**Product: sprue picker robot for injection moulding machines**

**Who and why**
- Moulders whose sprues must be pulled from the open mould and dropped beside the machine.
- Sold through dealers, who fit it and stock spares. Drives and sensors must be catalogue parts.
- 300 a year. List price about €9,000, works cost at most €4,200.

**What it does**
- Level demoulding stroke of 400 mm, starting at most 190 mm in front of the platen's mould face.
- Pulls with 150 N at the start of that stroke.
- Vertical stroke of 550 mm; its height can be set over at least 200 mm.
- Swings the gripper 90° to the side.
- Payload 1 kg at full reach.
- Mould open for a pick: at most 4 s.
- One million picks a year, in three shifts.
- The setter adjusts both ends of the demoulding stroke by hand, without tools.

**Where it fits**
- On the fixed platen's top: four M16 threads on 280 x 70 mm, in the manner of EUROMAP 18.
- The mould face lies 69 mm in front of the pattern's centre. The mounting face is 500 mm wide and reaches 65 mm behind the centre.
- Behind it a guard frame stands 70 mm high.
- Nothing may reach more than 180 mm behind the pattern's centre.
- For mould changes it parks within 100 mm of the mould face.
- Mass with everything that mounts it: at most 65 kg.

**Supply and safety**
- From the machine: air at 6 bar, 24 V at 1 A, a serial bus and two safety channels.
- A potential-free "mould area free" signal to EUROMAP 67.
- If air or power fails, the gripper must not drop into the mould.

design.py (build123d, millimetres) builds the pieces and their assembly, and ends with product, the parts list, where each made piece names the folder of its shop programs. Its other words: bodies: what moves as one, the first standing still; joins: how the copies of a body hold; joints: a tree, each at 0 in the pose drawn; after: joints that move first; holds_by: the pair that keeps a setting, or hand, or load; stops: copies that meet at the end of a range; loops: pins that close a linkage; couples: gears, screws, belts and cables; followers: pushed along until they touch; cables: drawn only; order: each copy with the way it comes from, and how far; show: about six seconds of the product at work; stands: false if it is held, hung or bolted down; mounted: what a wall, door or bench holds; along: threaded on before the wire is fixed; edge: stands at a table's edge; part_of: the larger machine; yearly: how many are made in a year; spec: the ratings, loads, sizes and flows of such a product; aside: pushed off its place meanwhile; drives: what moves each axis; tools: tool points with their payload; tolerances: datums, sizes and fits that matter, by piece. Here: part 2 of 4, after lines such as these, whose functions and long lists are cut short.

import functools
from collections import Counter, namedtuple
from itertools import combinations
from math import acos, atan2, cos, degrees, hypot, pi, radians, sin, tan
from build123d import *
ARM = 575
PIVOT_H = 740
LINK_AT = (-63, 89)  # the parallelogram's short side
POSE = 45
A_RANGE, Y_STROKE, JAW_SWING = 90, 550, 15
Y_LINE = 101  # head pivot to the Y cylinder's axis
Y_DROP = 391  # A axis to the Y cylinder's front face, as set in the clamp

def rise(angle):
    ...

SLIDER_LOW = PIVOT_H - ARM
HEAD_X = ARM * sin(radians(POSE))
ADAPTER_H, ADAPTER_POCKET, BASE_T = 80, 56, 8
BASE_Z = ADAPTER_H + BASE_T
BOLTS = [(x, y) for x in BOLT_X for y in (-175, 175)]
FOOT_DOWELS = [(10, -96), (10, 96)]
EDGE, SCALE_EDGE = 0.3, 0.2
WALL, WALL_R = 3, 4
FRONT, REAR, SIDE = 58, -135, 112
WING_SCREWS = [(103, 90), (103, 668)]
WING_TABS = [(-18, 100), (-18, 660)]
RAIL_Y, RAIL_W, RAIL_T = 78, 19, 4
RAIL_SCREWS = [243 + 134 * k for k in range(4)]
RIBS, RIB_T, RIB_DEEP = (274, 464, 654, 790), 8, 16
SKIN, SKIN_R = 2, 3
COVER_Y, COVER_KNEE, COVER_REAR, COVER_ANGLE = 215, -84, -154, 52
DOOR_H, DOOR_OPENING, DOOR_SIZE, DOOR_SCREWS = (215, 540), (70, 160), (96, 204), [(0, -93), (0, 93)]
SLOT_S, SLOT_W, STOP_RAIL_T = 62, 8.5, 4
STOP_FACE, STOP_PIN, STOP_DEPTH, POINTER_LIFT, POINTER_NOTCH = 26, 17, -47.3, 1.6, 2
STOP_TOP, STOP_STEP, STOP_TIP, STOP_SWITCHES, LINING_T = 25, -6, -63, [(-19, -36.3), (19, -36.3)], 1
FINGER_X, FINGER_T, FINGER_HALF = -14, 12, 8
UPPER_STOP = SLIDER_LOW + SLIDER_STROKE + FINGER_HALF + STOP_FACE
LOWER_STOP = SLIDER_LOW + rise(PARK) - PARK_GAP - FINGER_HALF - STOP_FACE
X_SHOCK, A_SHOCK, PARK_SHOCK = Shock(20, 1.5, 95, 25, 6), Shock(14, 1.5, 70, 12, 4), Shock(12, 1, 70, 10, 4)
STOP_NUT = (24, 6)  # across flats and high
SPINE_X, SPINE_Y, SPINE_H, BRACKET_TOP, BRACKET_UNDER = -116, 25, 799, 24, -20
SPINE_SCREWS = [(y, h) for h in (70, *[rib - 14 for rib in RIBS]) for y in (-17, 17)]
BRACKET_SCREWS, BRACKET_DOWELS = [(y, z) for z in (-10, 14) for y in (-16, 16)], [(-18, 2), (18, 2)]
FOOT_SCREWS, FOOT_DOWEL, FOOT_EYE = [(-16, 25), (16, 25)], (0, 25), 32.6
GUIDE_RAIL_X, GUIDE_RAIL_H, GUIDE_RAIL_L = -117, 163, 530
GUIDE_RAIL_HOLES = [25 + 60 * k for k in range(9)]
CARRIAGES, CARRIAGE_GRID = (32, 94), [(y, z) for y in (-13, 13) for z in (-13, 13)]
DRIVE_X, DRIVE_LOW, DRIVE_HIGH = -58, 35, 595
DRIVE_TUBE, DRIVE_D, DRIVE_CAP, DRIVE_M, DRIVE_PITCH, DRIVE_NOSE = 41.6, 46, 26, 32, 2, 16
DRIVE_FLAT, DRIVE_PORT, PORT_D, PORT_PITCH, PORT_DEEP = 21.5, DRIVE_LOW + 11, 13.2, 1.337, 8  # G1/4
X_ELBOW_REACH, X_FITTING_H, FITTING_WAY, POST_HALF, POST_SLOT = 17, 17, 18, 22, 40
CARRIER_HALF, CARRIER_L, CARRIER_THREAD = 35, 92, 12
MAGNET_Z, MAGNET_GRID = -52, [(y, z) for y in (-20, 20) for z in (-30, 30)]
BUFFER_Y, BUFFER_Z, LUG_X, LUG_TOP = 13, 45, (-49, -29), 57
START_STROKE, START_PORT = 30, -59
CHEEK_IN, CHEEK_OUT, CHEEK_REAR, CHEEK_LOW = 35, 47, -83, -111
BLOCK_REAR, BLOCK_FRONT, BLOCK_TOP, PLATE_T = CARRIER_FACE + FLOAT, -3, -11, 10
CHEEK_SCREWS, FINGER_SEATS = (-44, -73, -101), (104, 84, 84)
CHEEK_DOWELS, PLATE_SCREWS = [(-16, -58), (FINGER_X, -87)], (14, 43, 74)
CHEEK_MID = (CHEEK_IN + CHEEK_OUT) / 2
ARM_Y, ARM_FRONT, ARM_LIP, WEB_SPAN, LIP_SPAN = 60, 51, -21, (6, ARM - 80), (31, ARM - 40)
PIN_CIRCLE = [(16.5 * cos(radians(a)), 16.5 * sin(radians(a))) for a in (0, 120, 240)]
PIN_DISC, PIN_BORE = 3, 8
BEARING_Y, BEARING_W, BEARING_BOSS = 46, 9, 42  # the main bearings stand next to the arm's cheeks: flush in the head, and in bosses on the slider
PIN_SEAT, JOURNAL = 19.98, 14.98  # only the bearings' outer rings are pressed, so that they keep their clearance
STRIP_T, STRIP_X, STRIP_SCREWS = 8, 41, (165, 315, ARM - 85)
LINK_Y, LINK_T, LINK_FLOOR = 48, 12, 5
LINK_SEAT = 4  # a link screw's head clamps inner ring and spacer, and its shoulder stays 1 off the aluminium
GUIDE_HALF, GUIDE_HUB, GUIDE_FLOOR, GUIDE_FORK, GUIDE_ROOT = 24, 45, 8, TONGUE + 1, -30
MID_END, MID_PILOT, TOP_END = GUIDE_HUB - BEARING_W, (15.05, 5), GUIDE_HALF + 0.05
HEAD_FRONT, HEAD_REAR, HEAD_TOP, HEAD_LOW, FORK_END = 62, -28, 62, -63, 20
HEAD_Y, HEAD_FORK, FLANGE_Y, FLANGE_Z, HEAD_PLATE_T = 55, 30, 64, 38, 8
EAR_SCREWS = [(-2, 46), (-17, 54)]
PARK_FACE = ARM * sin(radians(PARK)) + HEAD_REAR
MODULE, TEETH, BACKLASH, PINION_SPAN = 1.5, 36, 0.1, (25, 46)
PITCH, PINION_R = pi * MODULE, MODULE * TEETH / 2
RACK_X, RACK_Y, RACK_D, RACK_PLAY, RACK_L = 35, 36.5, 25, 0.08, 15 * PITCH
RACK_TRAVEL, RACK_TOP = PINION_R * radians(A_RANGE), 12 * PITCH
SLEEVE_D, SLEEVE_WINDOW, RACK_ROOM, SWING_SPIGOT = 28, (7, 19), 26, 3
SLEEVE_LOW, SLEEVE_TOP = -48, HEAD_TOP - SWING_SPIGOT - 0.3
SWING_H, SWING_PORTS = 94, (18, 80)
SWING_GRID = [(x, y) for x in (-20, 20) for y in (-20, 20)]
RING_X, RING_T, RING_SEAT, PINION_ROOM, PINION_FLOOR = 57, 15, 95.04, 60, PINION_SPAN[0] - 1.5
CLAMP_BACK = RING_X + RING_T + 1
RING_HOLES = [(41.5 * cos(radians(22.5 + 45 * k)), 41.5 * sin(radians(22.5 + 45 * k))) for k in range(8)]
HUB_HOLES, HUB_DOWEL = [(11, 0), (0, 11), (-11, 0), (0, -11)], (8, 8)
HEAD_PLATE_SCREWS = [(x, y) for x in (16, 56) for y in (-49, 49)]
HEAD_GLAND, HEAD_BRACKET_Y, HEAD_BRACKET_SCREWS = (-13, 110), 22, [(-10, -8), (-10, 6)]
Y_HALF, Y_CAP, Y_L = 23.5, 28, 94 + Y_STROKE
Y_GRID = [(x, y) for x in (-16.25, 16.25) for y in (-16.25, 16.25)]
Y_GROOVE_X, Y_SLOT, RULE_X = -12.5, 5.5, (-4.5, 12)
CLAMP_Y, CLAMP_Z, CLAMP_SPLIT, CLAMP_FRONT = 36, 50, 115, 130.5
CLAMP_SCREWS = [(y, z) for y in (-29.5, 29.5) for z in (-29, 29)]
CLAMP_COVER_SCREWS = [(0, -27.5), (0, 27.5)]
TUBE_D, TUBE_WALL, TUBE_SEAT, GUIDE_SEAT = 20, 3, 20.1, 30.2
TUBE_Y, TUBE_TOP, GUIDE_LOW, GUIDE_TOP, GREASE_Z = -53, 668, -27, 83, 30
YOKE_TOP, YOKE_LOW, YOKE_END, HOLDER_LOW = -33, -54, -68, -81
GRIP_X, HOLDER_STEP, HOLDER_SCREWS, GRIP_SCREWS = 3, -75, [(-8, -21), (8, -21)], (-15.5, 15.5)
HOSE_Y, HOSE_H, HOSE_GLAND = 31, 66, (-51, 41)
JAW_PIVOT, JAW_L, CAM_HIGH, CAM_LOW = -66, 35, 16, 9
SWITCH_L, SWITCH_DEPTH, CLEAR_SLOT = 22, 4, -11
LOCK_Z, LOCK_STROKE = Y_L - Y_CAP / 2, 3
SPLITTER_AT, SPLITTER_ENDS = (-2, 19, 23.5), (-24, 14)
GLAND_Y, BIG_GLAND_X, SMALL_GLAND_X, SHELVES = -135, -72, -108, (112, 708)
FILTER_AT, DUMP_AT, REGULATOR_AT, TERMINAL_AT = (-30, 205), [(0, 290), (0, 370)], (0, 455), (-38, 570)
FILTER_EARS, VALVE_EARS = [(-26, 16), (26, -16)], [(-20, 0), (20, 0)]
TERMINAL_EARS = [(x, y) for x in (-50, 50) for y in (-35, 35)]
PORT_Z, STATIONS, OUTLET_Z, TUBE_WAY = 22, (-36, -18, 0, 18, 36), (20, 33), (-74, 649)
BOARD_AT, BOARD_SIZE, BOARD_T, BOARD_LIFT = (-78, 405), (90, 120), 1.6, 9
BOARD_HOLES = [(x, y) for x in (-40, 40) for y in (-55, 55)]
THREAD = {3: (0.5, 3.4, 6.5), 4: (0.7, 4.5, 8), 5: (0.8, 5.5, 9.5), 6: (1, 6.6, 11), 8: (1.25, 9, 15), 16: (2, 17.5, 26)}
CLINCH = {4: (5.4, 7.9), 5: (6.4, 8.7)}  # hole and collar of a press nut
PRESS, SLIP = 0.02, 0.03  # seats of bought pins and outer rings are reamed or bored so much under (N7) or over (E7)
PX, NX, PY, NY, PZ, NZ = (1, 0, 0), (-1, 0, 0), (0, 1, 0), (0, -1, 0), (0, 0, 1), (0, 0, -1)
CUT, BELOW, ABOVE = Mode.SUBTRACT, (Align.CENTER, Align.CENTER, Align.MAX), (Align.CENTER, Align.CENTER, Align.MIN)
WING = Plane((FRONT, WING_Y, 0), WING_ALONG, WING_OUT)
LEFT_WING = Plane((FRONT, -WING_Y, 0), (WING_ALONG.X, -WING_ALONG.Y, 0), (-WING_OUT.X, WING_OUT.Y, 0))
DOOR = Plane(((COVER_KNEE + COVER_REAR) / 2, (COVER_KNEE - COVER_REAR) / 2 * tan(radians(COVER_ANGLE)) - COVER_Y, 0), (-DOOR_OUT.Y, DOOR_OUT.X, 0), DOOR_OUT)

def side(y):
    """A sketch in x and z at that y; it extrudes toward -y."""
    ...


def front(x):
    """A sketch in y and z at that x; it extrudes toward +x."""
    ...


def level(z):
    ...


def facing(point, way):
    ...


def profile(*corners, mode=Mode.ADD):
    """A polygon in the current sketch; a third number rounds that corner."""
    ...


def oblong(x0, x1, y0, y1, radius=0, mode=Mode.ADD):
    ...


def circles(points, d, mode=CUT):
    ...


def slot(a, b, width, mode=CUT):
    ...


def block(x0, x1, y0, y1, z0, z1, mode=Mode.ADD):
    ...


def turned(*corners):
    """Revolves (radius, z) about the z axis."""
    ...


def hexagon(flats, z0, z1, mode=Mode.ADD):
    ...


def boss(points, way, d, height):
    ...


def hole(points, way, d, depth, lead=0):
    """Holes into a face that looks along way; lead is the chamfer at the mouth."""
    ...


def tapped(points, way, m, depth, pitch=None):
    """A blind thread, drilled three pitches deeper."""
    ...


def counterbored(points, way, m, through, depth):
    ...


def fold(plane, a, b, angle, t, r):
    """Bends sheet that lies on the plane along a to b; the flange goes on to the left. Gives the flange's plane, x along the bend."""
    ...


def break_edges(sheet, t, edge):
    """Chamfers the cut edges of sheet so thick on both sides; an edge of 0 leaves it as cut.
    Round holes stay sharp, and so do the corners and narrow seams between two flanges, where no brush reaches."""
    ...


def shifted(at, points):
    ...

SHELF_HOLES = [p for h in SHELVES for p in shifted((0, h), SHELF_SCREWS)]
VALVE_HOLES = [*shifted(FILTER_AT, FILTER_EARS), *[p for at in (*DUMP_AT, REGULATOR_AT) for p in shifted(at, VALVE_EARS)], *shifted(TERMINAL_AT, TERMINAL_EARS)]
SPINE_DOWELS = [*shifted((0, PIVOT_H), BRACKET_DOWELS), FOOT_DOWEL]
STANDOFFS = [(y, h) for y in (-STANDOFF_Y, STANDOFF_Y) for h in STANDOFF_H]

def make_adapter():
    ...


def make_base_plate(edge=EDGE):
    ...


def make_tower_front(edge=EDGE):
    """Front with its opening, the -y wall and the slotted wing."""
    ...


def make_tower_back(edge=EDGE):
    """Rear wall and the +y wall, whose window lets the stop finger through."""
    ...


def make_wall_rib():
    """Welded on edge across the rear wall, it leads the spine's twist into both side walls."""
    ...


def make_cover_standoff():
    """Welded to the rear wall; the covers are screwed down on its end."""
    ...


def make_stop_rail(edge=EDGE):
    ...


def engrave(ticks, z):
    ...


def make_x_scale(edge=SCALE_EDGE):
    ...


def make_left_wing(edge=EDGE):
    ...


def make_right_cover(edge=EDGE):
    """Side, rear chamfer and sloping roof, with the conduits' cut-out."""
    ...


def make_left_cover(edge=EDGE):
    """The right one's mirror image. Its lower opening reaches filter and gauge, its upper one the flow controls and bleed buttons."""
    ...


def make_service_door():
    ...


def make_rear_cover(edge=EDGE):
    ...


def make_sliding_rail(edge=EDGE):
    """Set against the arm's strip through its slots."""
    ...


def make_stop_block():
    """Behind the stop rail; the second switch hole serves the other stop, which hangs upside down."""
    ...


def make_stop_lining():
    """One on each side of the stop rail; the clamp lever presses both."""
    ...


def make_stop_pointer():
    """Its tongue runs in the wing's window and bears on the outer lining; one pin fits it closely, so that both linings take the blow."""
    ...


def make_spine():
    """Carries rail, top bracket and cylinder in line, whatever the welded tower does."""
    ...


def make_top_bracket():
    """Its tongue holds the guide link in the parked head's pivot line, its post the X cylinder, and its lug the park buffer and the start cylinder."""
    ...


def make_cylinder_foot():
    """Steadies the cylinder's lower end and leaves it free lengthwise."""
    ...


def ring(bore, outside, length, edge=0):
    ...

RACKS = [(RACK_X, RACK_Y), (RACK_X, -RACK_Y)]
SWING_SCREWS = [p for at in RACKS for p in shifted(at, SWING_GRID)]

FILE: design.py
def make_pinion():
    """Involute, 20 degrees; its spigot stands in the roller ring."""
    base, root, tip, end = PINION_R * cos(radians(20)), PINION_R - 1.25 * MODULE, PINION_R + MODULE, RING_X + 4.5
    involute = lambda r: tan(acos(base / r)) - acos(base / r)
    half = lambda r: (PITCH / 2 - BACKLASH) / 2 / PINION_R + involute(PINION_R) - involute(max(r, base))
    at = lambda r, a: (r * cos(a), r * sin(a))
    flank = [root, base + 0.3, PINION_R - 0.6, PINION_R + 0.4, tip]
    with BuildPart() as pinion:
        with BuildSketch(level(PINION_SPAN[0])):
            with BuildLine():
                for a in (2 * pi * k / TEETH for k in range(TEETH)):
                    Spline(*[at(r, a - half(r)) for r in flank])
                    RadiusArc(at(tip, a - half(tip)), at(tip, a + half(tip)), -tip)
                    Spline(*[at(r, a + half(r)) for r in flank])
                    RadiusArc(at(root, a + half(root)), at(root, a + 2 * pi / TEETH - half(root)), -root)
            make_face()
        extrude(amount=PINION_SPAN[1] - PINION_SPAN[0])
        turned((0, PINION_SPAN[1]), (23, PINION_SPAN[1]), (23, RING_X), (17.49, RING_X), (17.49, end - 0.6), (16.89, end), (0, end))
        tapped([(x, y, end) for x, y in HUB_HOLES], PZ, 5, 11)
        hole([(*HUB_DOWEL, end)], PZ, 5 - PRESS, 8, 0.3)
    return pinion.part


def make_rack():
    r, line, flank = (RACK_D - RACK_PLAY) / 2, RACK_Y - PINION_R, tan(radians(20))
    with BuildPart() as rack:
        turned((0, 0), (r - 0.6, 0), (r, -0.6), (r, 0.6 - RACK_L), (r - 0.6, -RACK_L), (0, -RACK_L))
        block(line + MODULE, r, -r, r, -RACK_L, 0, CUT)
        with BuildSketch(side(r)):
            with Locations(*[(line, -PITCH * k) for k in range(round(RACK_L / PITCH) + 1)]):
                deep, high = 1.25 * MODULE, 2 * MODULE
                profile((-deep, deep * flank - PITCH / 4), (high, -high * flank - PITCH / 4), (high, high * flank + PITCH / 4), (-deep, PITCH / 4 - deep * flank))
        extrude(amount=2 * r, mode=CUT)
        tapped([(0, 0, 0)], PZ, 8, 14)
    return rack.part


def make_rack_sleeve():
    """Carries its rack on both sides of the mesh; the pinion reaches in through the window. It is shut in between the bore's shoulder and the cylinder's spigot."""
    a, b, (flat, half) = RACK_D / 2, SLEEVE_D / 2 + PRESS, SLEEVE_WINDOW
    with BuildPart() as sleeve:
        rim = [(a, 0.4), (a + 0.4, 0), (b - 0.4, 0), (b, 0.4)]
        turned(*[(r, SLEEVE_TOP - z) for r, z in rim], *[(r, SLEEVE_LOW + z) for r, z in reversed(rim)])
        block(flat, SLEEVE_D, -SLEEVE_D, SLEEVE_D, -half, half, CUT)
    return sleeve.part


def make_y_clamp():
    face, floor, spigot = RING_X + RING_T, Y_LINE - Y_HALF, RING_X + 5
    with BuildPart() as clamp:
        block(CLAMP_BACK, CLAMP_SPLIT - 0.75, -CLAMP_Y, CLAMP_Y, -CLAMP_Z, CLAMP_Z)
        block(floor, CLAMP_SPLIT, -Y_HALF - 0.15, Y_HALF + 0.15, -CLAMP_Z, CLAMP_Z, CUT)
        boss([(face, 0, 0)], PX, 52, 1)
        boss([(spigot, 0, 0)], PX, 34.98, face - spigot)
        chamfer(clamp.edges().filter_by(GeomType.CIRCLE).sort_by(Axis.X)[0], 0.6)
        counterbored([(floor, y, z) for y, z in HUB_HOLES], PX, 5, floor - spigot, 5.5)
        hole([(spigot, *HUB_DOWEL)], NX, 5 + SLIP, 9, 0.3)
        tapped([(CLAMP_SPLIT - 0.75, y, z) for y, z in CLAMP_SCREWS], PX, 5, 11)
        hole([(97, -29.5, CLAMP_Z)], PZ, 3, 6)
    return clamp.part


def make_clamp_plate():
    """Stands 1.5 off the clamp, so that its screws squeeze the Y barrel."""
    with BuildPart() as plate:
        block(CLAMP_SPLIT + 0.75, CLAMP_FRONT, -CLAMP_Y, CLAMP_Y, -CLAMP_Z, CLAMP_Z)
        block(CLAMP_SPLIT, Y_LINE + Y_HALF, -Y_HALF - 0.15, Y_HALF + 0.15, -CLAMP_Z, CLAMP_Z, CUT)
        counterbored([(CLAMP_FRONT, y, z) for y, z in CLAMP_SCREWS], PX, 5, CLAMP_FRONT - CLAMP_SPLIT, 5.5)
        hole([(CLAMP_FRONT, y, z) for y, z in CLAMP_COVER_SCREWS], PX, 4, CLAMP_FRONT - Y_LINE - Y_HALF)
    return plate.part


def make_clamp_cover():
    """Its skirt points at the Y rule; a key reaches the clamp's screws through it."""
    outer, rear, low, high = CLAMP_Y + 4, CLAMP_BACK, -62, 51
    flat, root = outer - SKIN - SKIN_R, CLAMP_FRONT - SKIN_R
    with BuildPart() as cover:
        with BuildSketch(front(CLAMP_FRONT)):
            profile((-CLAMP_Y - 2, low, 2), (flat, low), (flat, high), (-CLAMP_Y - 2, high, 2))
            circles(CLAMP_COVER_SCREWS, THREAD[4][1])
            circles(CLAMP_SCREWS, 6)
        extrude(amount=SKIN)
        fold(front(CLAMP_FRONT), (flat, high), (flat, low), -90, SKIN, SKIN_R)
        with BuildSketch(side(outer)):
            profile((root, low), (root, high), (rear, 64), (rear, low))
        extrude(amount=SKIN)
        skirt = fold(side(outer), (root - 4, low), (rear, low), 25, SKIN, SKIN_R)
        with BuildSketch(skirt):
            a, b = (root - 4 - Y_LINE - x for x in reversed(RULE_X))
            profile((0, 0), (root - 4 - rear, 0), (root - 4 - rear, 22), (b, 22), (b, 12, 2), (a, 12, 2), (a, 22), (0, 22))
        extrude(amount=SKIN)
    return cover.part


# ======== Y module


def make_guide_block():
    with BuildPart() as guide:
        with BuildSketch(front(-Y_HALF)):
            profile((Y_HALF, 0), (Y_HALF, GUIDE_LOW), (TUBE_Y - 19, GUIDE_LOW), (TUBE_Y - 19, GUIDE_TOP), (-Y_HALF - 1, GUIDE_TOP), (-Y_HALF - 1, 0))
        extrude(amount=2 * Y_HALF)
        hole([(0, 0, GUIDE_LOW)], NZ, GUIDE_SEAT, -GUIDE_LOW)
        counterbored([(x, y, GUIDE_LOW) for x, y in Y_GRID], NZ, 6, -GUIDE_LOW, 6.5)
        hole([(0, TUBE_Y, GUIDE_LOW)], NZ, 23, GUIDE_TOP - GUIDE_LOW, 0.6)
        hole([(0, TUBE_Y, GUIDE_TOP)], PZ, 23, 1, 0.6)
        hole([(Y_HALF, TUBE_Y, GREASE_Z)], PX, 5, Y_HALF)
        hole([(Y_HALF, TUBE_Y + 19, GREASE_Z)], PX, 5.5, 8)
        hole([(Y_HALF, TUBE_Y + 10, GUIDE_LOW + 7)], PX, 3, 6)
    return guide.part


def make_guide_tube():
    """Keeps the gripper from turning, and carries its air and its switch's lead."""
    with BuildPart() as tube:
        with BuildSketch(level(YOKE_LOW)):
            Circle(TUBE_D / 2)
            Circle(TUBE_D / 2 - TUBE_WALL, mode=CUT)
        extrude(amount=TUBE_TOP - YOKE_LOW)
        tapped([(0, 0, TUBE_TOP)], PZ, 16, 13, 1.5)
    return tube.part


def make_yoke():
    t = YOKE_TOP - YOKE_LOW
    with BuildPart() as yoke:
        with BuildSketch(level(YOKE_LOW)):
            oblong(-15, 15, YOKE_END - 3, 15, 4)
            circles([(0, 0)], 10)
        extrude(amount=t)
        hole([(0, TUBE_Y, YOKE_TOP)], PZ, TUBE_SEAT, t, 0.6)
        counterbored([(x, y, YOKE_TOP) for x, y in HOLDER_SCREWS], PZ, 5, t, 5.5)
        hole([(0, YOKE_END - 3, YOKE_LOW + t / 2)], NY, 6, 12)
    return yoke.part


def jaw_half(y0, y1, top):
    """Half of the clamp for a 20 mm round gripper shank, stepped in at its foot."""
    for low, high, wide in ((HOLDER_LOW, HOLDER_STEP, 19.5), (HOLDER_STEP, top, 21)):
        with BuildSketch(level(low)) as half:
            oblong(GRIP_X - wide, GRIP_X + wide, y0, y1, 1.5)
            circles([(GRIP_X, 0)], 20)
        extrude(half.sketch, high - low)


GRIP_HOLES = [(GRIP_X + x, (YOKE_LOW + HOLDER_LOW) / 2) for x in GRIP_SCREWS]


def make_gripper_holder():
    with BuildPart() as holder:
        jaw_half(-28, -0.5, YOKE_LOW)
        tapped([(x, y, YOKE_LOW) for x, y in HOLDER_SCREWS], PZ, 5, 11)
        tapped([(x, -0.5, z) for x, z in GRIP_HOLES], PY, 5, 11)
    return holder.part


def make_holder_cap():
    with BuildPart() as cap:
        jaw_half(0.5, 15, YOKE_LOW - 0.5)
        counterbored([(x, 15, z) for x, z in GRIP_HOLES], PY, 5, 14.5, 5)
    return cap.part


def make_hose_bracket():
    flat, edge, top, rear, (gx, gz) = HOSE_Y - WALL - SKIN_R, WALL + SKIN_R, HOSE_H - WALL - SKIN_R, -72, HOSE_GLAND
    ridge = [(Y_HALF, 19), (-Y_HALF, 52), (-Y_HALF, top), (rear, top)]
    with BuildPart() as bracket:
        with BuildSketch():
            profile((-Y_HALF, -flat), (Y_HALF, -flat), (Y_HALF, -9), (Y_HALF - 7, -9, 2), (Y_HALF - 7, 9, 2), (Y_HALF, 9), (Y_HALF, Y_HALF, 3), (-Y_HALF, Y_HALF, 3))
            circles(Y_GRID, THREAD[6][1])
        extrude(amount=WALL)
        fold(Plane.XY, (Y_HALF, -flat), (-Y_HALF, -flat), 90, WALL, SKIN_R)
        with BuildSketch(side(WALL - HOSE_Y)):
            profile((Y_HALF, edge), *ridge, (rear, 28, 6), (-Y_HALF - 14, edge + 6), (-Y_HALF, edge))
            circles([HOSE_GLAND], 25.4)
        extrude(amount=WALL)
        fold(side(WALL - HOSE_Y), (rear, top), (-Y_HALF, top), -90, WALL, SKIN_R)
        with BuildSketch(level(HOSE_H - WALL)):
            oblong(rear, -Y_HALF, -flat, flat)
            circles([(gx, y) for y in (-13, 0, 13)], 4)  # for the ties that hold tubes and leads
        extrude(amount=WALL)
        fold(side(HOSE_Y), (rear, top), (-Y_HALF, top), 90, WALL, SKIN_R)
        with BuildSketch(side(HOSE_Y)):
            profile((Y_HALF, 3), *ridge, (rear, 36), (gx - 10.2, 29), (gx - 10.2, gz), (gx + 10.2, gz), (gx + 10.2, 17), (-Y_HALF, 3))
            circles([HOSE_GLAND], 20.4)
            circles([SPLITTER_AT[::2]], THREAD[4][1])
        extrude(amount=WALL)
    return bracket.part


def y_ticks():
    return [((1.5 - RULE_X[1], 44 + 5 * k), ((14 if k % 10 == 0 else 5) - RULE_X[1], 44 + 5 * k)) for k in range(61)]


def make_y_rule(edge=SCALE_EDGE):
    with BuildPart() as rule:
        with BuildSketch():
            oblong(-RULE_X[1], -RULE_X[0], Y_CAP + 0.5, Y_L - Y_CAP - 0.5)
        extrude(amount=0.8)
        break_edges(rule, 0.8, edge)
        engrave(y_ticks(), 0.8)
    return rule.part


def make_io_board():
    with BuildPart() as board:
        with BuildSketch():
            RectangleRounded(*BOARD_SIZE, 2)
            circles(BOARD_HOLES, 3.2)
        extrude(amount=BOARD_T)
    return board.part


# ======== Bought parts

HEADS = {"ISO4762": {3: (5.5, 3, 2.5), 4: (7, 4, 3), 5: (8.5, 5, 4), 6: (10, 6, 5)}, "ISO7380": {3: (5.7, 1.65, 2), 4: (7.6, 2.2, 2.5), 5: (9.5, 2.75, 3), 6: (10.5, 3.3, 4)},
         "ISO10642": {3: (6.72, 1.86, 2), 6: (13.44, 3.72, 4)}, "ISO4017": {16: (27.7, 10, 24)}, "ISO4026": {2: (2, 0, 0.9), 6: (6, 0, 3)}}


@functools.cache
def make_screw(name):
    kind, size = name.split()
    m, length = map(int, size[1:].split("x"))
    d, high, key = HEADS[kind][m]
    tip = min(0.12 * m, 0.6)
    shank = [(0, -length), (m / 2 - tip, -length), (m / 2, tip - length)]
    with BuildPart() as screw:
        if kind == "ISO4762":
            turned(*shank, (m / 2, 0), (d / 2, 0), (d / 2, 0.9 * high), (0.45 * d, high), (0, high))
            hexagon(key, 0.45 * high, high, CUT)
        elif kind == "ISO7380":
            turned(*shank, (m / 2, 0), (d / 2, 0), (d / 2, 0.15 * high), (0.4 * d, 0.68 * high, d / 2), (0.22 * d, high), (0, high))
            hexagon(key, 0.35 * high, high, CUT)
        elif kind == "ISO4017":
            turned(*shank, (m / 2, 0), (0, 0))
            hexagon(key, 0, high)
        else:
            turned(*shank, *([(m / 2, -high)] if high else []), (d / 2, 0), (0, 0))
            hexagon(key, -0.4 * m, 0, CUT)
    return screw.part


def make_nut(m, flats, high):
    with BuildPart() as nut:
        hexagon(flats, 0, high)
        hole([(0, 0, high)], PZ, m, high)
    return nut.part


def make_dowel(d, length):
    with BuildPart() as dowel:
        turned((0, 0), (0.4 * d, 0), (d / 2, 0.1 * d), (d / 2, length - 0.1 * d), (0.4 * d, length), (0, length))
    return dowel.part


def make_press_nut(m):
    shank, collar = (d / 2 for d in CLINCH[m])
    with BuildPart() as nut:
        turned((m / 2, -0.9), (shank, -0.9), (shank, 0), (collar, 0), (collar, 2), (m / 2, 2))
    return nut.part


def make_shoulder_screw(d, length):
    """ISO 7379."""
    m, threaded, head, high, key = {8: (6, 11, 13, 5.5, 4), 10: (8, 13, 16, 7, 5)}[d]
    tip = -length - threaded
    with BuildPart() as screw:
        turned((0, tip), (m / 2 - 0.6, tip), (m / 2, tip + 0.6), (m / 2, -length), (d / 2, -length), (d / 2, 0), (head / 2, 0), (head / 2, 0.9 * high), (head / 2 - 0.1 * high, high), (0, high))
        hexagon(key, 0.45 * high, high, CUT)
    return screw.part


def make_flanged_bush():
    with BuildPart() as bush:
        turned((10.04, 1.5), (15, 1.5), (15, 0), (11.525, 0), (11.525, -19.5), (11, -20), (10.04, -20))
    return bush.part


def make_guide_rail():
    with BuildPart() as rail:
        block(0, 12.5, -7.5, 7.5, 0, GUIDE_RAIL_L)
        for y in (-7.5, 6):
            block(5, 8.5, y, y + 1.5, 0, GUIDE_RAIL_L, CUT)
        counterbored([(12.5, 0, h) for h in GUIDE_RAIL_HOLES], PX, 4, 12.5, 5.3)
    return rail.part


def make_carriage():
    with BuildPart() as carriage:
        block(4.5, 24, -17, 17, -28.4, 28.4)
        block(0, 12.55, -7.55, 7.55, -28.4, 28.4, CUT)
        for y in (-7.55, 6.05):
            block(5.05, 8.45, y, y + 1.5, -28.4, 28.4)
        hole([(24, y, z) for y, z in CARRIAGE_GRID], PX, 4, 6)
    return carriage.part


def make_x_cylinder():
    """Magnetically coupled, bore 40; both ends M32 x 2. The lower port is in the cap's side, the upper one in the nose."""
    a, b, nose, cap, tube = DRIVE_LOW, DRIVE_HIGH, DRIVE_M / 2, DRIVE_D / 2, DRIVE_TUBE / 2
    end = [(0, -DRIVE_NOSE), (nose - 1, -DRIVE_NOSE), (nose, 1 - DRIVE_NOSE), (nose, 0), (cap, 0), (cap, DRIVE_CAP), (tube, DRIVE_CAP)]
    with BuildPart() as cylinder:
        turned(*[(r, a + z) for r, z in end], *[(r, b - z) for r, z in reversed(end)])
        for h in (DRIVE_PORT, a + b - DRIVE_PORT):
            for way in (1, -1):
                block(-cap, cap, *sorted((way * DRIVE_FLAT, way * cap)), h - 9, h + 9, CUT)
        hole([(0, -DRIVE_FLAT, DRIVE_PORT)], NY, PORT_D, PORT_DEEP)
        hole([(0, 0, b + DRIVE_NOSE)], PZ, PORT_D, PORT_DEEP)
    return cylinder.part


def make_x_carrier():
    with BuildPart() as carrier:
        with BuildSketch(level(-CARRIER_L / 2)):
            RectangleRounded(2 * CARRIER_HALF, 2 * CARRIER_HALF, 3)
            Circle(DRIVE_TUBE / 2 + 0.05, mode=CUT)
        extrude(amount=CARRIER_L)
        hole([(CARRIER_HALF, y, z) for y, z in MAGNET_GRID], PX, 6, CARRIER_THREAD)
    return carrier.part


def make_shock_absorber(size):
    r, end, floor, gland = size.m / 2, -size.length, -24 - size.stroke, size.rod / 2 + 0.05
    with BuildPart() as shock:
        turned((gland, 0), (r, 0), (r, end + 2), (r - 1, end + 2), (r - 1, end), (0, end), (0, floor), (size.rod, floor), (size.rod, -3), (gland, -3))
    return shock.part


def make_shock_plunger(size):
    """Pushed right in."""
    top, rod, piston = -3 - size.stroke, size.rod / 2, size.rod - 0.05
    with BuildPart() as plunger:
        turned((0, 0), (rod, 0), (rod, top), (piston, top), (piston, top - 20.5), (0, top - 20.5))
    return plunger.part


def make_start_cylinder():
    """Single-acting, bore 16; its nose is M10 x 1."""
    with BuildPart() as cylinder:
        turned((2.55, 12), (5, 12), (5, 0), (9, 0), (9, -64), (0, -64), (0, -54), (8, -54), (8, START_STROKE - 42), (2.55, START_STROKE - 42))
        hole([(9, 0, START_PORT)], PX, 5, 6)
    return cylinder.part


def make_start_rod():
    """Drawn in by its spring; its tip stands 1 behind the parked head."""
    tip = PARK_FACE - LUG_X[0] - 1
    with BuildPart() as rod:
        turned((0, -54), (7.95, -54), (7.95, -42), (2.5, -42), (2.5, tip - 6), (4, tip - 6), (4, tip, 1), (0, tip))
    return rod.part


def make_clamp_lever():
    with BuildPart() as lever:
        turned((0, -25), (4, -25), (4, 0), (9.5, 0), (9.5, 5), (7.5, 5), (7.5, 7), (9.5, 8), (9, 31, 3), (0, 31))  # the collar holds a needle thrust bearing
        for x, z, wide, high in ((3, 24, 15, 12), (40, 33, 12, 9), (68, 41, 12, 8), (80, 43, 9, 6)):
            with BuildSketch(Plane((x, 0, z), PY, PX)):
                RectangleRounded(wide, high, 2.8)
        loft()
        hole([(0, 0, 31)], PZ, 8, 2)
    return lever.part


def make_proximity_switch():
    with BuildPart() as switch:
        turned((0, 0), (4, 0), (4, -60), (2.5, -60), (2.5, -64), (0, -64))
    return switch.part


def t_slot(play=0.05, mode=CUT):
    """For a cylinder switch, in a face that looks along +x."""
    half = [(0, 1.3 + play), (-1, 1.3 + play), (-1, 2 + play), (-SWITCH_DEPTH - play, 2 + play)]
    profile(*half, *[(x, -y) for x, y in reversed(half)], mode=mode)


def make_groove_switch():
    """Its set screw lifts it against the slot's lips."""
    with BuildPart() as switch:
        with BuildSketch(level(-SWITCH_L / 2)):
            t_slot(0, Mode.ADD)
        extrude(amount=SWITCH_L)
        hole([(0, 0, -7)], PX, 2, SWITCH_DEPTH)
    return switch.part


def make_grommet(d):
    r = d / 2
    with BuildPart() as grommet:
        turned((r - 2, -WALL - 1.5), (r + 1, -WALL - 1.5), (r + 1, -WALL), (r, -WALL), (r, 0), (r + 2.5, 0), (r + 2.5, 1.5), (r - 2, 1.5))
    return grommet.part


def make_cable_clip():
    """Its hoop spans x; the cables run through it along y."""
    with BuildPart() as clip:
        block(-10, 10, -10, 10, 0, 1)
        block(-7.5, 7.5, -4, 4, 1, 8.4)
        block(-6.5, 6.5, -4, 4, 1, 7.4, CUT)
    return clip.part


def make_swing_cylinder():
    """Compact cylinder, bore 40, stroke 50: M5 on 40 square, and a spigot of 28 that centres it on its rack."""
    with BuildPart() as cylinder:
        with BuildSketch():
            RectangleRounded(52, 52, 5.5)
            with PolarLocations(26, 4):
                with Locations((0, -12), (0, 12)):
                    RectangleRounded(5, 5, 1.5, mode=CUT)
                with Locations((0, -3.5), (0, 3.5)):
                    t_slot()
            oblong(-31, -21, -8, 8, 1)
        extrude(amount=SWING_H)
        hole([(0, 0, SWING_H - 9)], PZ, 40, SWING_H - 19)
        boss([(0, 0, 0)], NZ, SLEEVE_D - 0.04, SWING_SPIGOT)
        hole([(0, 0, -SWING_SPIGOT)], NZ, 16.1, SWING_SPIGOT + 10)
        for way in (1, -1):
            hole([(x, 26 * way, z) for x in (-17.5, 17.5) for z in (7, SWING_H - 7)], (0, way, 0), 2.5, 1)
        hole([(0, 0, SWING_H)], PZ, 40, 1.5)
        counterbored([(x, y, SWING_H) for x, y in SWING_GRID], PZ, 5, SWING_H, 5.5)
        hole([(-31, 0, z) for z in SWING_PORTS], NX, 5, 6)
    return cylinder.part


def make_swing_piston():
    with BuildPart() as piston:
        turned((0, -12), (4, -12), (4, 0), (8, 0), (8, 63), (19.95, 63), (19.95, 87), (0, 87))
    return piston.part


def make_roller_ring_outer():
    with BuildPart() as outer:
        turned((29.05, 0), (47.5, 0), (47.5, RING_T), (29.05, RING_T), (29.05, 10.55), (32.1, 7.5), (29.05, 4.45))
        counterbored([(x, y, RING_T) for x, y in RING_HOLES], PZ, 4, RING_T, 4.4)
    return outer.part


def make_roller_ring_inner():
    with BuildPart() as inner:
        turned((17.5, 0), (29, 0), (29, 4.5), (32, 7.5), (29, 10.5), (29, RING_T), (17.5, RING_T))
    return inner.part

def make_y_cylinder():
    with BuildPart() as cylinder:
        with BuildSketch(level(Y_CAP)):
            RectangleRounded(2 * Y_HALF, 2 * Y_HALF, 6)
            for x, y in ((Y_HALF, -12.5), (Y_HALF, 12.5), (-Y_HALF, 12.5), (-12.5, -Y_HALF), (12.5, -Y_HALF)):
                circles([(x, y)], 4)
            oblong(Y_GROOVE_X - 3.5, Y_GROOVE_X + 3.5, Y_HALF - 7, Y_HALF + 2, 2, CUT)
            oblong(RULE_X[0] - 0.3, RULE_X[1] + 0.3, Y_HALF - 0.9, Y_HALF, 0, CUT)
            Circle(16, mode=CUT)
        extrude(amount=Y_L - 2 * Y_CAP)
        for z in (0, Y_L - Y_CAP):
            with BuildSketch(level(z)):
                RectangleRounded(2 * Y_HALF - 1.5, 2 * Y_HALF - 1.5, 6)
                circles(Y_GRID, 14.4, Mode.ADD)
            extrude(amount=Y_CAP)
        with BuildSketch(level(Y_CAP)):
            with Locations((Y_HALF, -Y_SLOT), (Y_HALF, Y_SLOT)):
                t_slot(mode=Mode.ADD)
            with Locations(Location((-Y_HALF, CLEAR_SLOT), 180)):
                t_slot(mode=Mode.ADD)
        extrude(amount=Y_L - Y_CAP, mode=CUT)
        boss([(1 - Y_HALF, 0, LOCK_Z)], NX, 15, 5)  # the end lock
        hole([(-10, 0, LOCK_Z)], PX, 12.1, 12 + LOCK_STROKE)
        hole([(0, 0, LOCK_Z)], PX, 6.1, 10)
        hole([(0, 0, Y_L - Y_CAP)], NZ, 12.1, Y_CAP - 3)
        boss([(0, 0, 0)], NZ, 30, 18)
        hole([(0, 0, Y_CAP)], PZ, 12.1, Y_CAP + 18)
        hole([(x, y, 0) for x, y in Y_GRID], NZ, 6, 16)
        hole([(x, y, Y_L) for x, y in Y_GRID], PZ, 6, 16)
        hole([(0, Y_HALF, z) for z in (Y_CAP / 2, Y_L - Y_CAP / 2)], PY, 16, 0.75)
        hole([(0, Y_HALF, z) for z in (Y_CAP / 2, Y_L - Y_CAP / 2)], PY, 9.7, 9)
    return cylinder.part


def make_y_rod():
    """The end lock's pin drops into the groove in its tail."""
    top = Y_L - Y_CAP
    tail = [(6, top), (6, LOCK_Z - 3.1), (3.5, LOCK_Z - 3.1), (3.5, LOCK_Z + 3.1), (6, LOCK_Z + 3.1), (6, LOCK_Z + 6), (3, LOCK_Z + 10), (0, LOCK_Z + 10)]
    with BuildPart() as rod:
        turned((0, -48), (5, -48), (5, -26), (6, -26), (6, Y_CAP + Y_STROKE), (15.95, Y_CAP + Y_STROKE), (15.95, top), *tail)
    return rod.part


def make_y_lock():
    """Its spring holds it in; only air on the down stroke's port lifts it."""
    with BuildPart() as lock:
        turned((0, 3.6), (3, 3.6), (3, 10), (6, 10), (6, 22), (0, 22))
    return lock.part


def make_sensor_splitter():
    (x0, x1), foot = SPLITTER_ENDS, HOSE_Y - WALL - SPLITTER_AT[1]
    with BuildPart() as splitter:
        block(-5, 5, -7.5, foot, -7.5, 7.5)
        boss([(x0, 0, 0)], PX, 13, x1 - x0)
        boss([(x1 - 8, 0, 0)], PX, 14.5, 6)
        hole([(0, foot, 0)], PY, 4, 7)
    return splitter.part


def make_flow_control():
    with BuildPart() as valve:
        turned((0, -7), (4.85, -7), (4.85, 0), (7.5, 0), (7.5, 19), (2.5, 19), (2.5, 36), (4.5, 36), (4.5, 42), (0, 42))
        hexagon(11, 19, 27)
        hexagon(8, 29, 32)
        boss([(0, 0, 11)], PX, 11, 22)
    return valve.part


def make_elbow_fitting(thread, body, reach):
    with BuildPart() as elbow:
        turned((0, -5), (thread / 2, -5), (thread / 2, 0), (body / 2 + 1, 0), (body / 2 + 1, 3), (body / 2, 3), (body / 2, reach + body / 2, 2), (0, reach + body / 2))
        boss([(0, 0, reach)], PX, body - 1, 9.5)
    return elbow.part


def make_straight_fitting():
    with BuildPart() as fitting:
        turned((0, -5), (PORT_D / 2, -5), (PORT_D / 2, 0), (6, 0), (6, X_FITTING_H), (0, X_FITTING_H))
        hexagon(14, 0, 8)
    return fitting.part


def make_gripper():
    """Single-acting: air under the piston pulls the cam pin up and shuts the jaws; a spring opens them. The pin's magnet runs in a pocket right under the switch."""
    with BuildPart() as gripper:
        turned((0, 0), (10, 0), (10, -26), (6, -26), (6, -31), (0, -31))
        with BuildSketch(level(-31)):
            RectangleRounded(16, 26, 2)
        extrude(amount=JAW_PIVOT + 24)
        with BuildSketch(level(-70)):
            oblong(8, 12.5, -4, 4)
            with Locations((12.5, 0)):
                t_slot()
        extrude(amount=32)
        block(-4.1, 4.1, -13, 13, JAW_PIVOT - 7, JAW_PIVOT + 22, CUT)
        block(4, 7.4, -2.2, 2.2, JAW_PIVOT + CAM_LOW - 2.2, JAW_PIVOT + CAM_HIGH + 2.2, CUT)
        boss([(-5, 0, JAW_PIVOT)], PX, 4, 10)
        boss([(0, -13, -37)], NY, 9, 9)
        hole([(0, 0, -9)], PZ, 16, 13)
        hole([(0, 0, -22)], PZ, 5.1, 23)
    return gripper.part


def make_gripper_piston():
    pin = JAW_PIVOT + CAM_HIGH
    with BuildPart() as piston:
        turned((0, -9), (7.95, -9), (7.95, -15), (2.5, -15), (2.5, pin + 12), (0, pin + 12))
        block(-1, 1, -2.2, 2.2, pin - 2.5, pin + 12)
        boss([(-4, 0, pin)], PX, 3, 9)
        boss([(4.3, 0, pin)], PX, 4, 3)  # the magnet
    return piston.part


CAM_END = (CAM_LOW * sin(radians(JAW_SWING)), CAM_LOW * cos(radians(JAW_SWING)))


def make_jaw():
    with BuildPart() as jaw:
        with BuildSketch(front(1.1)):
            slot((0, 0), (0, CAM_HIGH), 8, Mode.ADD)
            slot((0, CAM_HIGH), CAM_END, 8, Mode.ADD)
            Circle(6)
            oblong(0.3, 6, -10, 0)
            slot((0, CAM_HIGH + 0.1), (CAM_END[0] + 0.03, CAM_END[1] - 0.1), 3.15)
            Circle(2.03, mode=CUT)
        extrude(amount=2.9)
        with BuildSketch(front(-4)):
            teeth = [p for z in range(-JAW_L, -JAW_L + 14, 2) for p in ((0.3, z), (1, z + 1))]
            profile(*teeth, (0.3, -JAW_L + 14), (0.3, -7.5), (6, -7.5), (6, -16), (3.5, -JAW_L))
        extrude(amount=8)
    return jaw.part


def make_conduit_gland(m, conduit):
    with BuildPart() as gland:
        turned((m / 2 - 2.5, -10), (m / 2, -10), (m / 2, 0), (conduit / 2 + 3.2, 0), (conduit / 2 + 3.2, 28), (conduit / 2 + 4, 28), (conduit / 2 + 4, 31), (conduit / 2 + 0.2, 31),
               (conduit / 2 + 0.2, 8), (m / 2 - 2.5, 8))
    return gland.part


def make_conduit_elbow():
    with BuildPart() as elbow:
        turned((0, -10), (8, -10), (8, 0), (12, 0), (12, 18), (11, 18), (11, 22), (0, 22))
        hexagon(24, 6, 18)
        with BuildSketch(level(22)):
            Circle(11)
            Circle(6, mode=CUT)
        revolve(axis=Axis((16, 0, 22), PY), revolution_arc=90)
        boss([(16, 0, 38)], PX, 28, 31)
        hole([(47, 0, 38)], PX, 21.6, 23)
        hole([(47, 0, 38)], PX, 12, 31)
        hole([(0, 0, -10)], NZ, 12, 32)
    return elbow.part


def make_machine_socket():
    with BuildPart() as socket:
        turned((0, -12), (12.5, -12), (12.5, 0), (15.5, 0), (15.5, 4), (11.5, 4), (11.5, 22), (9.5, 22), (9.5, 10), (0, 10))
    return socket.part


def make_air_inlet():
    with BuildPart() as inlet:
        turned((0, -16), (8, -16), (8, -12), (10, -12), (10, 0), (8, 0), (8, 16), (0, 16))
        hexagon(24, 0, 8)
        hole([(0, 0, 16)], PZ, 8, 32)
    return inlet.part


def flange(ears, wide, high):
    with BuildSketch() as plate:
        RectangleRounded(wide, high, 3)
        circles(ears, THREAD[4][1])
    return plate.sketch


def make_filter_regulator():
    with BuildPart() as unit:
        extrude(flange(FILTER_EARS, 62, 42), 3)
        block(-20, 20, -20, 20, 3, 42)
        boss([(0, -20, PORT_Z)], NY, 36, 55)
        boss([(0, 20, PORT_Z)], PY, 28, 38)
        boss([(0, -75, PORT_Z)], NY, 10, 8)
        block(-5, 5, -6, 6, 42, 58)
        boss([(0, 0, 57)], NX, 27, 12)  # the gauge looks at the lower door
        boss([(-20, 0, PORT_Z)], NX, 14, 8)
        block(20, 38, -8, 8, PORT_Z - 8, PORT_Z + 8)
        boss([(-FILTER_AT[0], 8, PORT_Z)], PY, 14, 12)
    return unit.part


def valve_body(long):
    extrude(flange(VALVE_EARS, 50, long), 3)
    block(-15, 15, -long / 2, long / 2, 3, 34)
    block(-11, 11, -long / 2 + 4, -long / 2 + 32, 34, 60)
    boss([(0, -long / 2 - 8, PORT_Z)], PY, 14, long + 16)


def make_dump_valve():
    with BuildPart() as valve:
        valve_body(40)
        boss([(-15, 12, PORT_Z)], NX, 12, 14)
    return valve.part


def make_set_up_regulator():
    with BuildPart() as valve:
        valve_body(56)
        boss([(0, 17, 34)], PZ, 19, 24)
    return valve.part


def make_valve_terminal():
    with BuildPart() as terminal:
        extrude(flange(TERMINAL_EARS, 112, 90), 3)
        block(-45, 45, -45, 45, 3, 40)
        for x in STATIONS:
            block(x - 8, x + 8, -42, 42, 40, 62)
        block(STATIONS[0] - 8, STATIONS[0] + 8, -42, 42, 62, 76)  # the X valve stands higher, on its counterbalance plate
        boss([(x, 45, z) for x in STATIONS for z in OUTLET_Z], PY, 11, 8)
        boss([(-TERMINAL_AT[0], -45, PORT_Z)], NY, 13, 8)
        block(-12, 20, -55, -45, 15, 29)
        boss([(-45, y, z) for y in (-20, 0, 20) for z in (22, 34)], NX, 9, 12)  # the X and A flow controls
        boss([(-45, y, 10) for y in (-20, 0, 20)], NX, 8, 6)  # the A and Y bleed buttons
        hole([(-30, -45, PORT_Z)], NY, 9.7, 8)
    return terminal.part


def make_pressure_switch():
    with BuildPart() as switch:
        turned((0, -7), (4.85, -7), (4.85, 0), (8, 0), (8, 26), (4, 26), (4, 30), (0, 30))
    return switch.part


# ======== Where things stand

TOWER = Pos(0, 0, BASE_Z)
TOP = TOWER * Pos(0, 0, PIVOT_H)
SLIDER = TOWER * Pos(0, 0, SLIDER_LOW + rise(POSE))
ARM_AT = SLIDER * Rot(0, POSE, 0)
LINK = SLIDER * Pos(LINK_AT[0], 0, LINK_AT[1]) * Rot(0, POSE, 0)
GUIDE = TOP * Rot(0, -POSE, 0)
HEAD = TOP * Pos(HEAD_X, 0, 0)
RING = HEAD * front(0).location
MODULE_AT = HEAD * Pos(Y_LINE, 0, -Y_DROP)
HOSE = MODULE_AT * Pos(0, 0, Y_L)
GRIPPER = MODULE_AT * Pos(GRIP_X, 0, YOKE_LOW - 1)
ELBOW = MODULE_AT * Pos(0, TUBE_Y, TUBE_TOP) * Rot(0, 0, -105)
PANEL = TOWER * WING.location * Pos(SLOT_S, 0, 0)
STOPS = [PANEL * Pos(0, UPPER_STOP, 0), PANEL * Pos(0, LOWER_STOP, 0) * Rot(0, 0, 180)]
WALL_AT = TOWER * side(-SIDE).location
BOARD = WALL_AT * Pos(*BOARD_AT, BOARD_LIFT)
RACK_AT = [HEAD * Pos(RACK_X, RACK_Y, RACK_TOP) * Rot(0, 0, -90), HEAD * Pos(RACK_X, -RACK_Y, RACK_TOP - RACK_TRAVEL) * Rot(0, 0, 90)]
SWING_AT = [HEAD * Pos(x, y, HEAD_TOP) for x, y in RACKS]
SLEEVES = [HEAD * Pos(x, y, 0) * Rot(0, 0, turn) for (x, y), turn in zip(RACKS, (-90, 90))]
X_SHOCKS = [at * facing((0, -STOP_FACE, STOP_DEPTH), NY) for at in STOPS]
A_SHOCKS = [HEAD * Pos(x, y, RACK_TOP - RACK_TRAVEL - RACK_L) for x, y in RACKS]
PARK_AT = TOP * facing((PARK_FACE, BUFFER_Y, BUFFER_Z), PX)
START = TOP * Plane((LUG_X[0], -BUFFER_Y, BUFFER_Z), NY, PX).location
START_ELBOW = START * Plane((9, 0, START_PORT), PY, PX).location
LOCK = MODULE_AT * facing((0, 0, LOCK_Z), NX)
SPLITTER = HOSE * Pos(*SPLITTER_AT)
DOORS = [TOWER * DOOR.location * Pos(0, h, 0) for h in DOOR_H]
BOTH = (1, -1)


def on(frame, points, way):
    return [frame * facing(point, way) for point in points]


def across(frame, points, y, inward=False):
    """Places at +y and then at -y, looking outward."""
    return [frame * Plane((x, s * y, z), PX, (0, -s if inward else s, 0)).location for s in BOTH for x, z in points]


def behind(places, t):
    """On the other side of sheet so thick."""
    return [place * Pos(0, 0, -t) * Rot(180, 0, 0) for place in places]


PIVOT_PINS = across(ARM_AT, [(0, 0)], ARM_Y) + across(ARM_AT, [(0, ARM)], ARM_Y)
MAIN_BEARINGS = across(SLIDER, [(0, 0)], BEARING_Y) + across(HEAD, [(0, 0)], BEARING_Y)
MID_PINS = across(ARM_AT, [(0, ARM / 2)], ARM_Y)
GUIDE_BEARINGS = across(GUIDE, [(0, 0)], GUIDE_HALF - BEARING_W) + across(GUIDE, [(0, -ARM / 2)], MID_END)
LINK_BEARINGS = across(LINK, [(0, 0), (0, ARM)], LINK_Y + LINK_SEAT)
WINGS = [TOWER * WING.location, TOWER * LEFT_WING.location * Rot(0, 180, 0)]
WING_POINTS = [wing * Pos(s * way, h, 0) for wing, way in zip(WINGS, BOTH) for s, h in WING_SCREWS]
BIG_GLANDS = [TOWER * Pos(BIG_GLAND_X, GLAND_Y, SHELVES[1]), HOSE * facing((HOSE_GLAND[0], -HOSE_Y, HOSE_GLAND[1]), NY)]
SMALL_GLANDS = [TOWER * Pos(SMALL_GLAND_X, GLAND_Y, SHELVES[1]), HOSE * facing((HOSE_GLAND[0], HOSE_Y, HOSE_GLAND[1]), PY), HEAD * facing((HEAD_GLAND[0], HEAD_BRACKET_Y, HEAD_GLAND[1]), PY)]
SOCKET, INLET = on(TOWER, [(x, GLAND_Y, SHELVES[0] - SKIN) for x in (BIG_GLAND_X, SMALL_GLAND_X)], NZ)
RAIL_POINTS = on(TOWER, [(FRONT + RAIL_T, y, h) for y in (-RAIL_Y, RAIL_Y) for h in RAIL_SCREWS], PX)
DOOR_POINTS = [door * Pos(x, y, SKIN) for door in DOORS for x, y in DOOR_SCREWS]
PRESS_NUTS = behind(WING_POINTS, WALL + SKIN) + on(WALL_AT, [(x, h, -WALL) for x, h in WING_TABS + SHELF_HOLES], NZ) + behind(DOOR_POINTS, 2 * SKIN)
SLIDER_DOWELS = across(SLIDER, CHEEK_DOWELS, CHEEK_IN - 8)
FINGER_DOWEL = SLIDER_DOWELS.pop(1)
SMALL_PRESS_NUTS = behind(RAIL_POINTS, RAIL_T + WALL) + on(WALL_AT, [(x, h, -WALL) for x, h in VALVE_HOLES], NZ)
CLIPS = [*[WALL_AT * Plane((-110, h, -WALL), NX, NZ).location for h in (520, 150)], WALL_AT * Pos(-117, 590, 0),
         *[TOWER * Plane((-112, SIDE, h), PZ, PY).location for h in (410, 330)], TOP * Plane((-82, -SPINE_Y, 0), PZ, NY).location]
Y_VALVES = [MODULE_AT * Plane((0, Y_HALF - 0.75, z), way, PY).location for z, way in ((Y_CAP / 2, (-0.2, 0, 1)), (Y_L - Y_CAP / 2, NX))]
X_ELBOW = TOWER * Plane((DRIVE_X, -DRIVE_FLAT, DRIVE_PORT), NX, NY).location
X_FITTING = TOWER * Pos(DRIVE_X, 0, DRIVE_HIGH + DRIVE_NOSE)
A_ELBOWS = [at * Plane((-31, 0, z), (0, -s, 0), NX).location for at, s in zip(SWING_AT, BOTH) for z in SWING_PORTS]
X_SWITCHES = [at * facing((x, 1 - STOP_FACE, z), NY) for at, (x, z) in zip(STOPS, reversed(STOP_SWITCHES))]
A_SWITCHES = [at * Pos(-3.5, -26 * s, 70) * Rot(0, 0, -90 * s) for at, s in zip(SWING_AT, BOTH)]
Y_SWITCHES = [MODULE_AT * Pos(Y_HALF, y, z) for y, z in ((Y_SLOT, Y_CAP + 20), (-Y_SLOT, Y_L - Y_CAP - 20))]
SPRUE_SWITCH = GRIPPER * Pos(12.5, 0, JAW_PIVOT + CAM_HIGH)
CLEAR_SWITCHES = [MODULE_AT * Pos(-Y_HALF, CLEAR_SLOT, Y_L - Y_CAP - 20) * Rot(0, 0, 180), A_SWITCHES[1] * Pos(0, -7, 0)]

# Every screw and thread on a moving link, and the X cylinder's end, is set with medium thread lock; the stops, the two clamps and the grease plugs are not.
SCREWS = {
    "Foot bolt": ("ISO4017 M16x35", on(TOWER, [(x, y, 3) for x, y in BOLTS], PZ)),
    "Spine screw": ("ISO4762 M6x16", on(TOWER, [(REAR, y, h) for y, h in SPINE_SCREWS], NX)),
    "Bracket screw": ("ISO4762 M6x20", on(TOWER, [(REAR + WALL + 7, y, h) for y, h in shifted((0, PIVOT_H), BRACKET_SCREWS)], NX)),
    "Cylinder foot screw": ("ISO4762 M6x20", on(TOWER, [(REAR + WALL + 7, y, h) for y, h in FOOT_SCREWS], NX)),
    "Rail screw": ("ISO4762 M4x18", on(TOWER, [(GUIDE_RAIL_X + 7.2, 0, GUIDE_RAIL_H + h) for h in GUIDE_RAIL_HOLES], PX)),
    "Sliding rail screw": ("ISO7380 M4x10", RAIL_POINTS),
    "Wing screw": ("ISO7380 M5x10", on(WALL_AT, [(x, h, WALL) for x, h in WING_TABS], PZ)),
    "Cover screw": ("ISO7380 M5x10", WING_POINTS),
    "Rear cover screw": ("ISO7380 M5x10", on(TOWER, [(COVER_REAR - SKIN, y, h) for y, h in STANDOFFS], NX)),
    "Door screw": ("ISO7380 M5x10", DOOR_POINTS),
    "Shelf screw": ("ISO7380 M5x10", on(WALL_AT, [(x, h, SKIN) for x, h in SHELF_HOLES], PZ)),
    "Valve screw": ("ISO4762 M4x10", on(WALL_AT, [(x, h, 3) for x, h in VALVE_HOLES], PZ)),
    "Board screw": ("ISO4762 M3x8", on(BOARD, [(x, y, BOARD_T) for x, y in BOARD_HOLES], PZ)),
    "Carriage screw": ("ISO4762 M4x10", on(SLIDER, [(CHEEK_REAR - 4.5, y, at + z) for at in CARRIAGES for y, z in CARRIAGE_GRID], PX)),
    "Cheek screw": ("ISO4762 M6x20", on(SLIDER, [(FINGER_X, -CHEEK_OUT, z) for z in CHEEK_SCREWS], NY)),
    "Plate screw": ("ISO4762 M5x20", on(SLIDER, [(CHEEK_REAR - PLATE_T, y, z) for y in (-CHEEK_MID, CHEEK_MID) for z in PLATE_SCREWS], NX)),
    "Finger screw": ("ISO4762 M6x60", on(SLIDER, [(FINGER_X, y, z) for y, z in zip(FINGER_SEATS[1:], CHEEK_SCREWS[1:])], PY)),
    "Long finger screw": ("ISO4762 M6x80", on(SLIDER, [(FINGER_X, FINGER_SEATS[0], CHEEK_SCREWS[0])], PY)),
    "Pivot screw": ("ISO7380 M3x6", [at * Pos(x, y, PIN_DISC) for at in PIVOT_PINS for x, y in PIN_CIRCLE]),
    "Mid screw": ("ISO10642 M6x45", [at * Pos(0, 0, 3.92) for at in MID_PINS]),
    "Top screw": ("ISO10642 M6x16", on(TOP, [(0, TOP_END + 3.92, 0)], PY)),
    "Top set screw": ("ISO4026 M6x16", on(TOP, [(0, 0, JOURNAL / 2 + 16)], PZ)),
    "Strip screw": ("ISO10642 M3x10", across(ARM_AT, [(STRIP_X, z) for z in STRIP_SCREWS], ARM_Y + STRIP_T - 1)),
    "Ear screw": ("ISO4762 M5x20", across(HEAD, EAR_SCREWS, FLANGE_Y - 7)),
    "Swing cylinder screw": ("ISO4762 M5x100", on(HEAD, [(x, y, HEAD_TOP + SWING_H - 5.5) for x, y in SWING_SCREWS], PZ)),
    "Ring screw": ("ISO4762 M4x18", on(RING, [(x, y, RING_X + RING_T - 4.4) for x, y in RING_HOLES], PZ)),
    "Head plate screw": ("ISO7380 M5x16", on(HEAD, [(x, y, HEAD_LOW - HEAD_PLATE_T) for x, y in HEAD_PLATE_SCREWS], NZ)),
    "Swing grease plug": ("ISO7380 M5x10", on(HEAD, [(RACK_X, 0, HEAD_LOW - HEAD_PLATE_T)], NZ)),
    "Head bracket screw": ("ISO7380 M4x10", on(HEAD, [(x, y, HEAD_TOP + WALL) for x, y in HEAD_BRACKET_SCREWS], PZ)),
    "Hub screw": ("ISO4762 M5x20", on(RING, [(x, y, Y_LINE - Y_HALF - 5.5) for x, y in HUB_HOLES], PZ)),
    "Clamp screw": ("ISO4762 M5x20", on(HEAD, [(CLAMP_FRONT - 5.5, y, z) for y, z in CLAMP_SCREWS], PX)),
    "Clamp cover screw": ("ISO7380 M4x6", on(HEAD, [(CLAMP_FRONT + SKIN, y, z) for y, z in CLAMP_COVER_SCREWS], PX)),
    "Guide block screw": ("ISO4762 M6x35", on(MODULE_AT, [(x, y, GUIDE_LOW + 6.5) for x, y in Y_GRID], NZ)),
    "Grease plug": ("ISO7380 M5x10", on(MODULE_AT, [(Y_HALF, TUBE_Y, GREASE_Z)], PX)),
    "Hose bracket screw": ("ISO7380 M6x12", on(HOSE, [(x, y, WALL) for x, y in Y_GRID], PZ)),
    "Splitter screw": ("ISO7380 M4x8", on(SPLITTER, [(0, HOSE_Y - SPLITTER_AT[1], 0)], PY)),
    "Holder screw": ("ISO4762 M5x25", on(MODULE_AT, [(x, y, YOKE_TOP - 5.5) for x, y in HOLDER_SCREWS], PZ)),
    "Gripper screw": ("ISO4762 M5x20", on(MODULE_AT, [(x, 10, z) for x, z in GRIP_HOLES], PY)),
    "Switch screw": ("ISO4026 M2x4", [at * facing((-0.05, 0, -7), PX) for at in (*A_SWITCHES, *Y_SWITCHES, SPRUE_SWITCH, *CLEAR_SWITCHES)]),
    "Tube set screw": ("ISO4026 M6x8", on(MODULE_AT, [(0, TUBE_Y - 18, (YOKE_TOP + YOKE_LOW) / 2)], NY)),
}


def screws(name):
    return spread(make_screw(SCREWS[name][0]), SCREWS[name][1])


def spread(piece, places):
    return [place * piece for place in places]


if __name__ == "__main__":
    assembly = Compound(children=[
        Pos(0, 0, 0) * make_adapter(),  # Adapter-1
        *spread(make_dowel(10, 24), [TOWER * Pos(x, y, -BASE_T - 14) for x, y in FOOT_DOWELS]),  # Foot dowel
        TOWER * make_base_plate(),  # Base plate-1
        *spread(ring(17, 30, 3), on(TOWER, [(x, y, 0) for x, y in BOLTS], PZ)),  # Foot washer
        *screws("Foot bolt"),  # Foot bolt
        TOWER * make_tower_front(),  # Tower front-1
        TOWER * make_tower_back(),  # Tower back-1
        *spread(make_wall_rib(), [TOWER * Pos(REAR, 0, h) for h in RIBS]),  # Wall rib
        PANEL * make_stop_rail(),  # Stop rail-1
        PANEL * make_x_scale(),  # X scale-1
        TOWER * make_left_wing(),  # Left wing-1
        *screws("Wing screw"),  # Wing screw
        TOWER * make_right_cover(),  # Right cover-1
        TOWER * make_left_cover(),  # Left cover-1
        *spread(make_service_door(), DOORS),  # Service door
        *screws("Door screw"),  # Door screw
        *spread(make_press_nut(5), PRESS_NUTS),  # Press nut
        *spread(make_press_nut(4), SMALL_PRESS_NUTS),  # Small press nut
        *screws("Cover screw"),  # Cover screw
        TOWER * make_rear_cover(),  # Rear cover-1
        *spread(make_cover_standoff(), on(TOWER, [(REAR, y, h) for y, h in STANDOFFS], NX)),  # Cover standoff
        *screws("Rear cover screw"),  # Rear cover screw
        *spread(make_sliding_rail(), [TOWER * front(FRONT).location * Pos(y, 0, 0) for y in (-RAIL_Y, RAIL_Y)]),  # Sliding rail
        *screws("Sliding rail screw"),  # Sliding rail screw
        *spread(make_stop_block(), STOPS),  # Stop block
        *spread(make_stop_pointer(), STOPS),  # Stop pointer
        *spread(make_dowel(8, 24), [at * Pos(0, y, -19) for at in STOPS for y in (STOP_PIN, -STOP_PIN)]),  # Stop pin
        *spread(make_stop_lining(), [at * Pos(0, 0, z) for z in (-WALL - STOP_RAIL_T - LINING_T, -WALL) for at in STOPS]),  # Stop lining
        *spread(make_clamp_lever(), [at * Pos(0, 0, 5) * Rot(0, 0, turn) for at, turn in zip(STOPS, (-8, 180))]),  # Clamp lever
        *spread(make_shock_absorber(X_SHOCK), X_SHOCKS),  # Shock absorber
        *spread(make_shock_plunger(X_SHOCK), [at * Pos(0, 0, X_SHOCK.stroke) for at in X_SHOCKS]),  # Shock plunger
        *spread(make_shock_absorber(A_SHOCK), A_SHOCKS),  # Swing absorber
        *spread(make_shock_plunger(A_SHOCK), [at * Pos(0, 0, out) for at, out in zip(A_SHOCKS, (A_SHOCK.stroke, 0))]),  # Swing plunger
        *spread(make_nut(X_SHOCK.m, *STOP_NUT), [at * Plane((0, STOP_TOP, STOP_DEPTH), PX, PY).location for at in STOPS]),  # Stop nut
        *spread(make_nut(14, 21, 7), on(HEAD, [(x, y, HEAD_LOW - HEAD_PLATE_T) for x, y in RACKS], NZ)),  # Shock nut
        PARK_AT * make_shock_absorber(PARK_SHOCK),  # Park absorber-1
        PARK_AT * Pos(0, 0, PARK_SHOCK.stroke) * make_shock_plunger(PARK_SHOCK),  # Park plunger-1
        TOP * facing((LUG_X[0], BUFFER_Y, BUFFER_Z), NX) * make_nut(12, 18, 6),  # Park nut-1
        START * make_start_cylinder(),  # Start cylinder-1
        START * make_start_rod(),  # Start rod-1
        START_ELBOW * make_elbow_fitting(5, 9, 9.5),  # Start elbow-1
        *spread(make_proximity_switch(), X_SWITCHES),  # X switch
        *spread(make_nut(8, 13, 4), [at * Pos(0, 0, 1 - STOP_FACE - STOP_TOP - 4) for at in X_SWITCHES]),  # Switch nut
        TOWER * make_spine(),  # Spine-1
        *screws("Spine screw"),  # Spine screw
        *spread(make_dowel(6, 24), on(TOWER, [(REAR + WALL, y, h) for y, h in SPINE_DOWELS], PX)),  # Spine dowel
        TOP * make_top_bracket(),  # Top bracket-1
        *screws("Bracket screw"),  # Bracket screw
        TOWER * make_cylinder_foot(),  # Cylinder foot-1
        *screws("Cylinder foot screw"),  # Cylinder foot screw
        TOWER * Pos(GUIDE_RAIL_X, 0, GUIDE_RAIL_H) * make_guide_rail(),  # Guide rail-1
        *screws("Rail screw"),  # Rail screw
        *spread(make_carriage(), [SLIDER * Pos(GUIDE_RAIL_X, 0, z) for z in CARRIAGES]),  # Rail carriage
        TOWER * Pos(DRIVE_X, 0, 0) * make_x_cylinder(),  # X cylinder-1
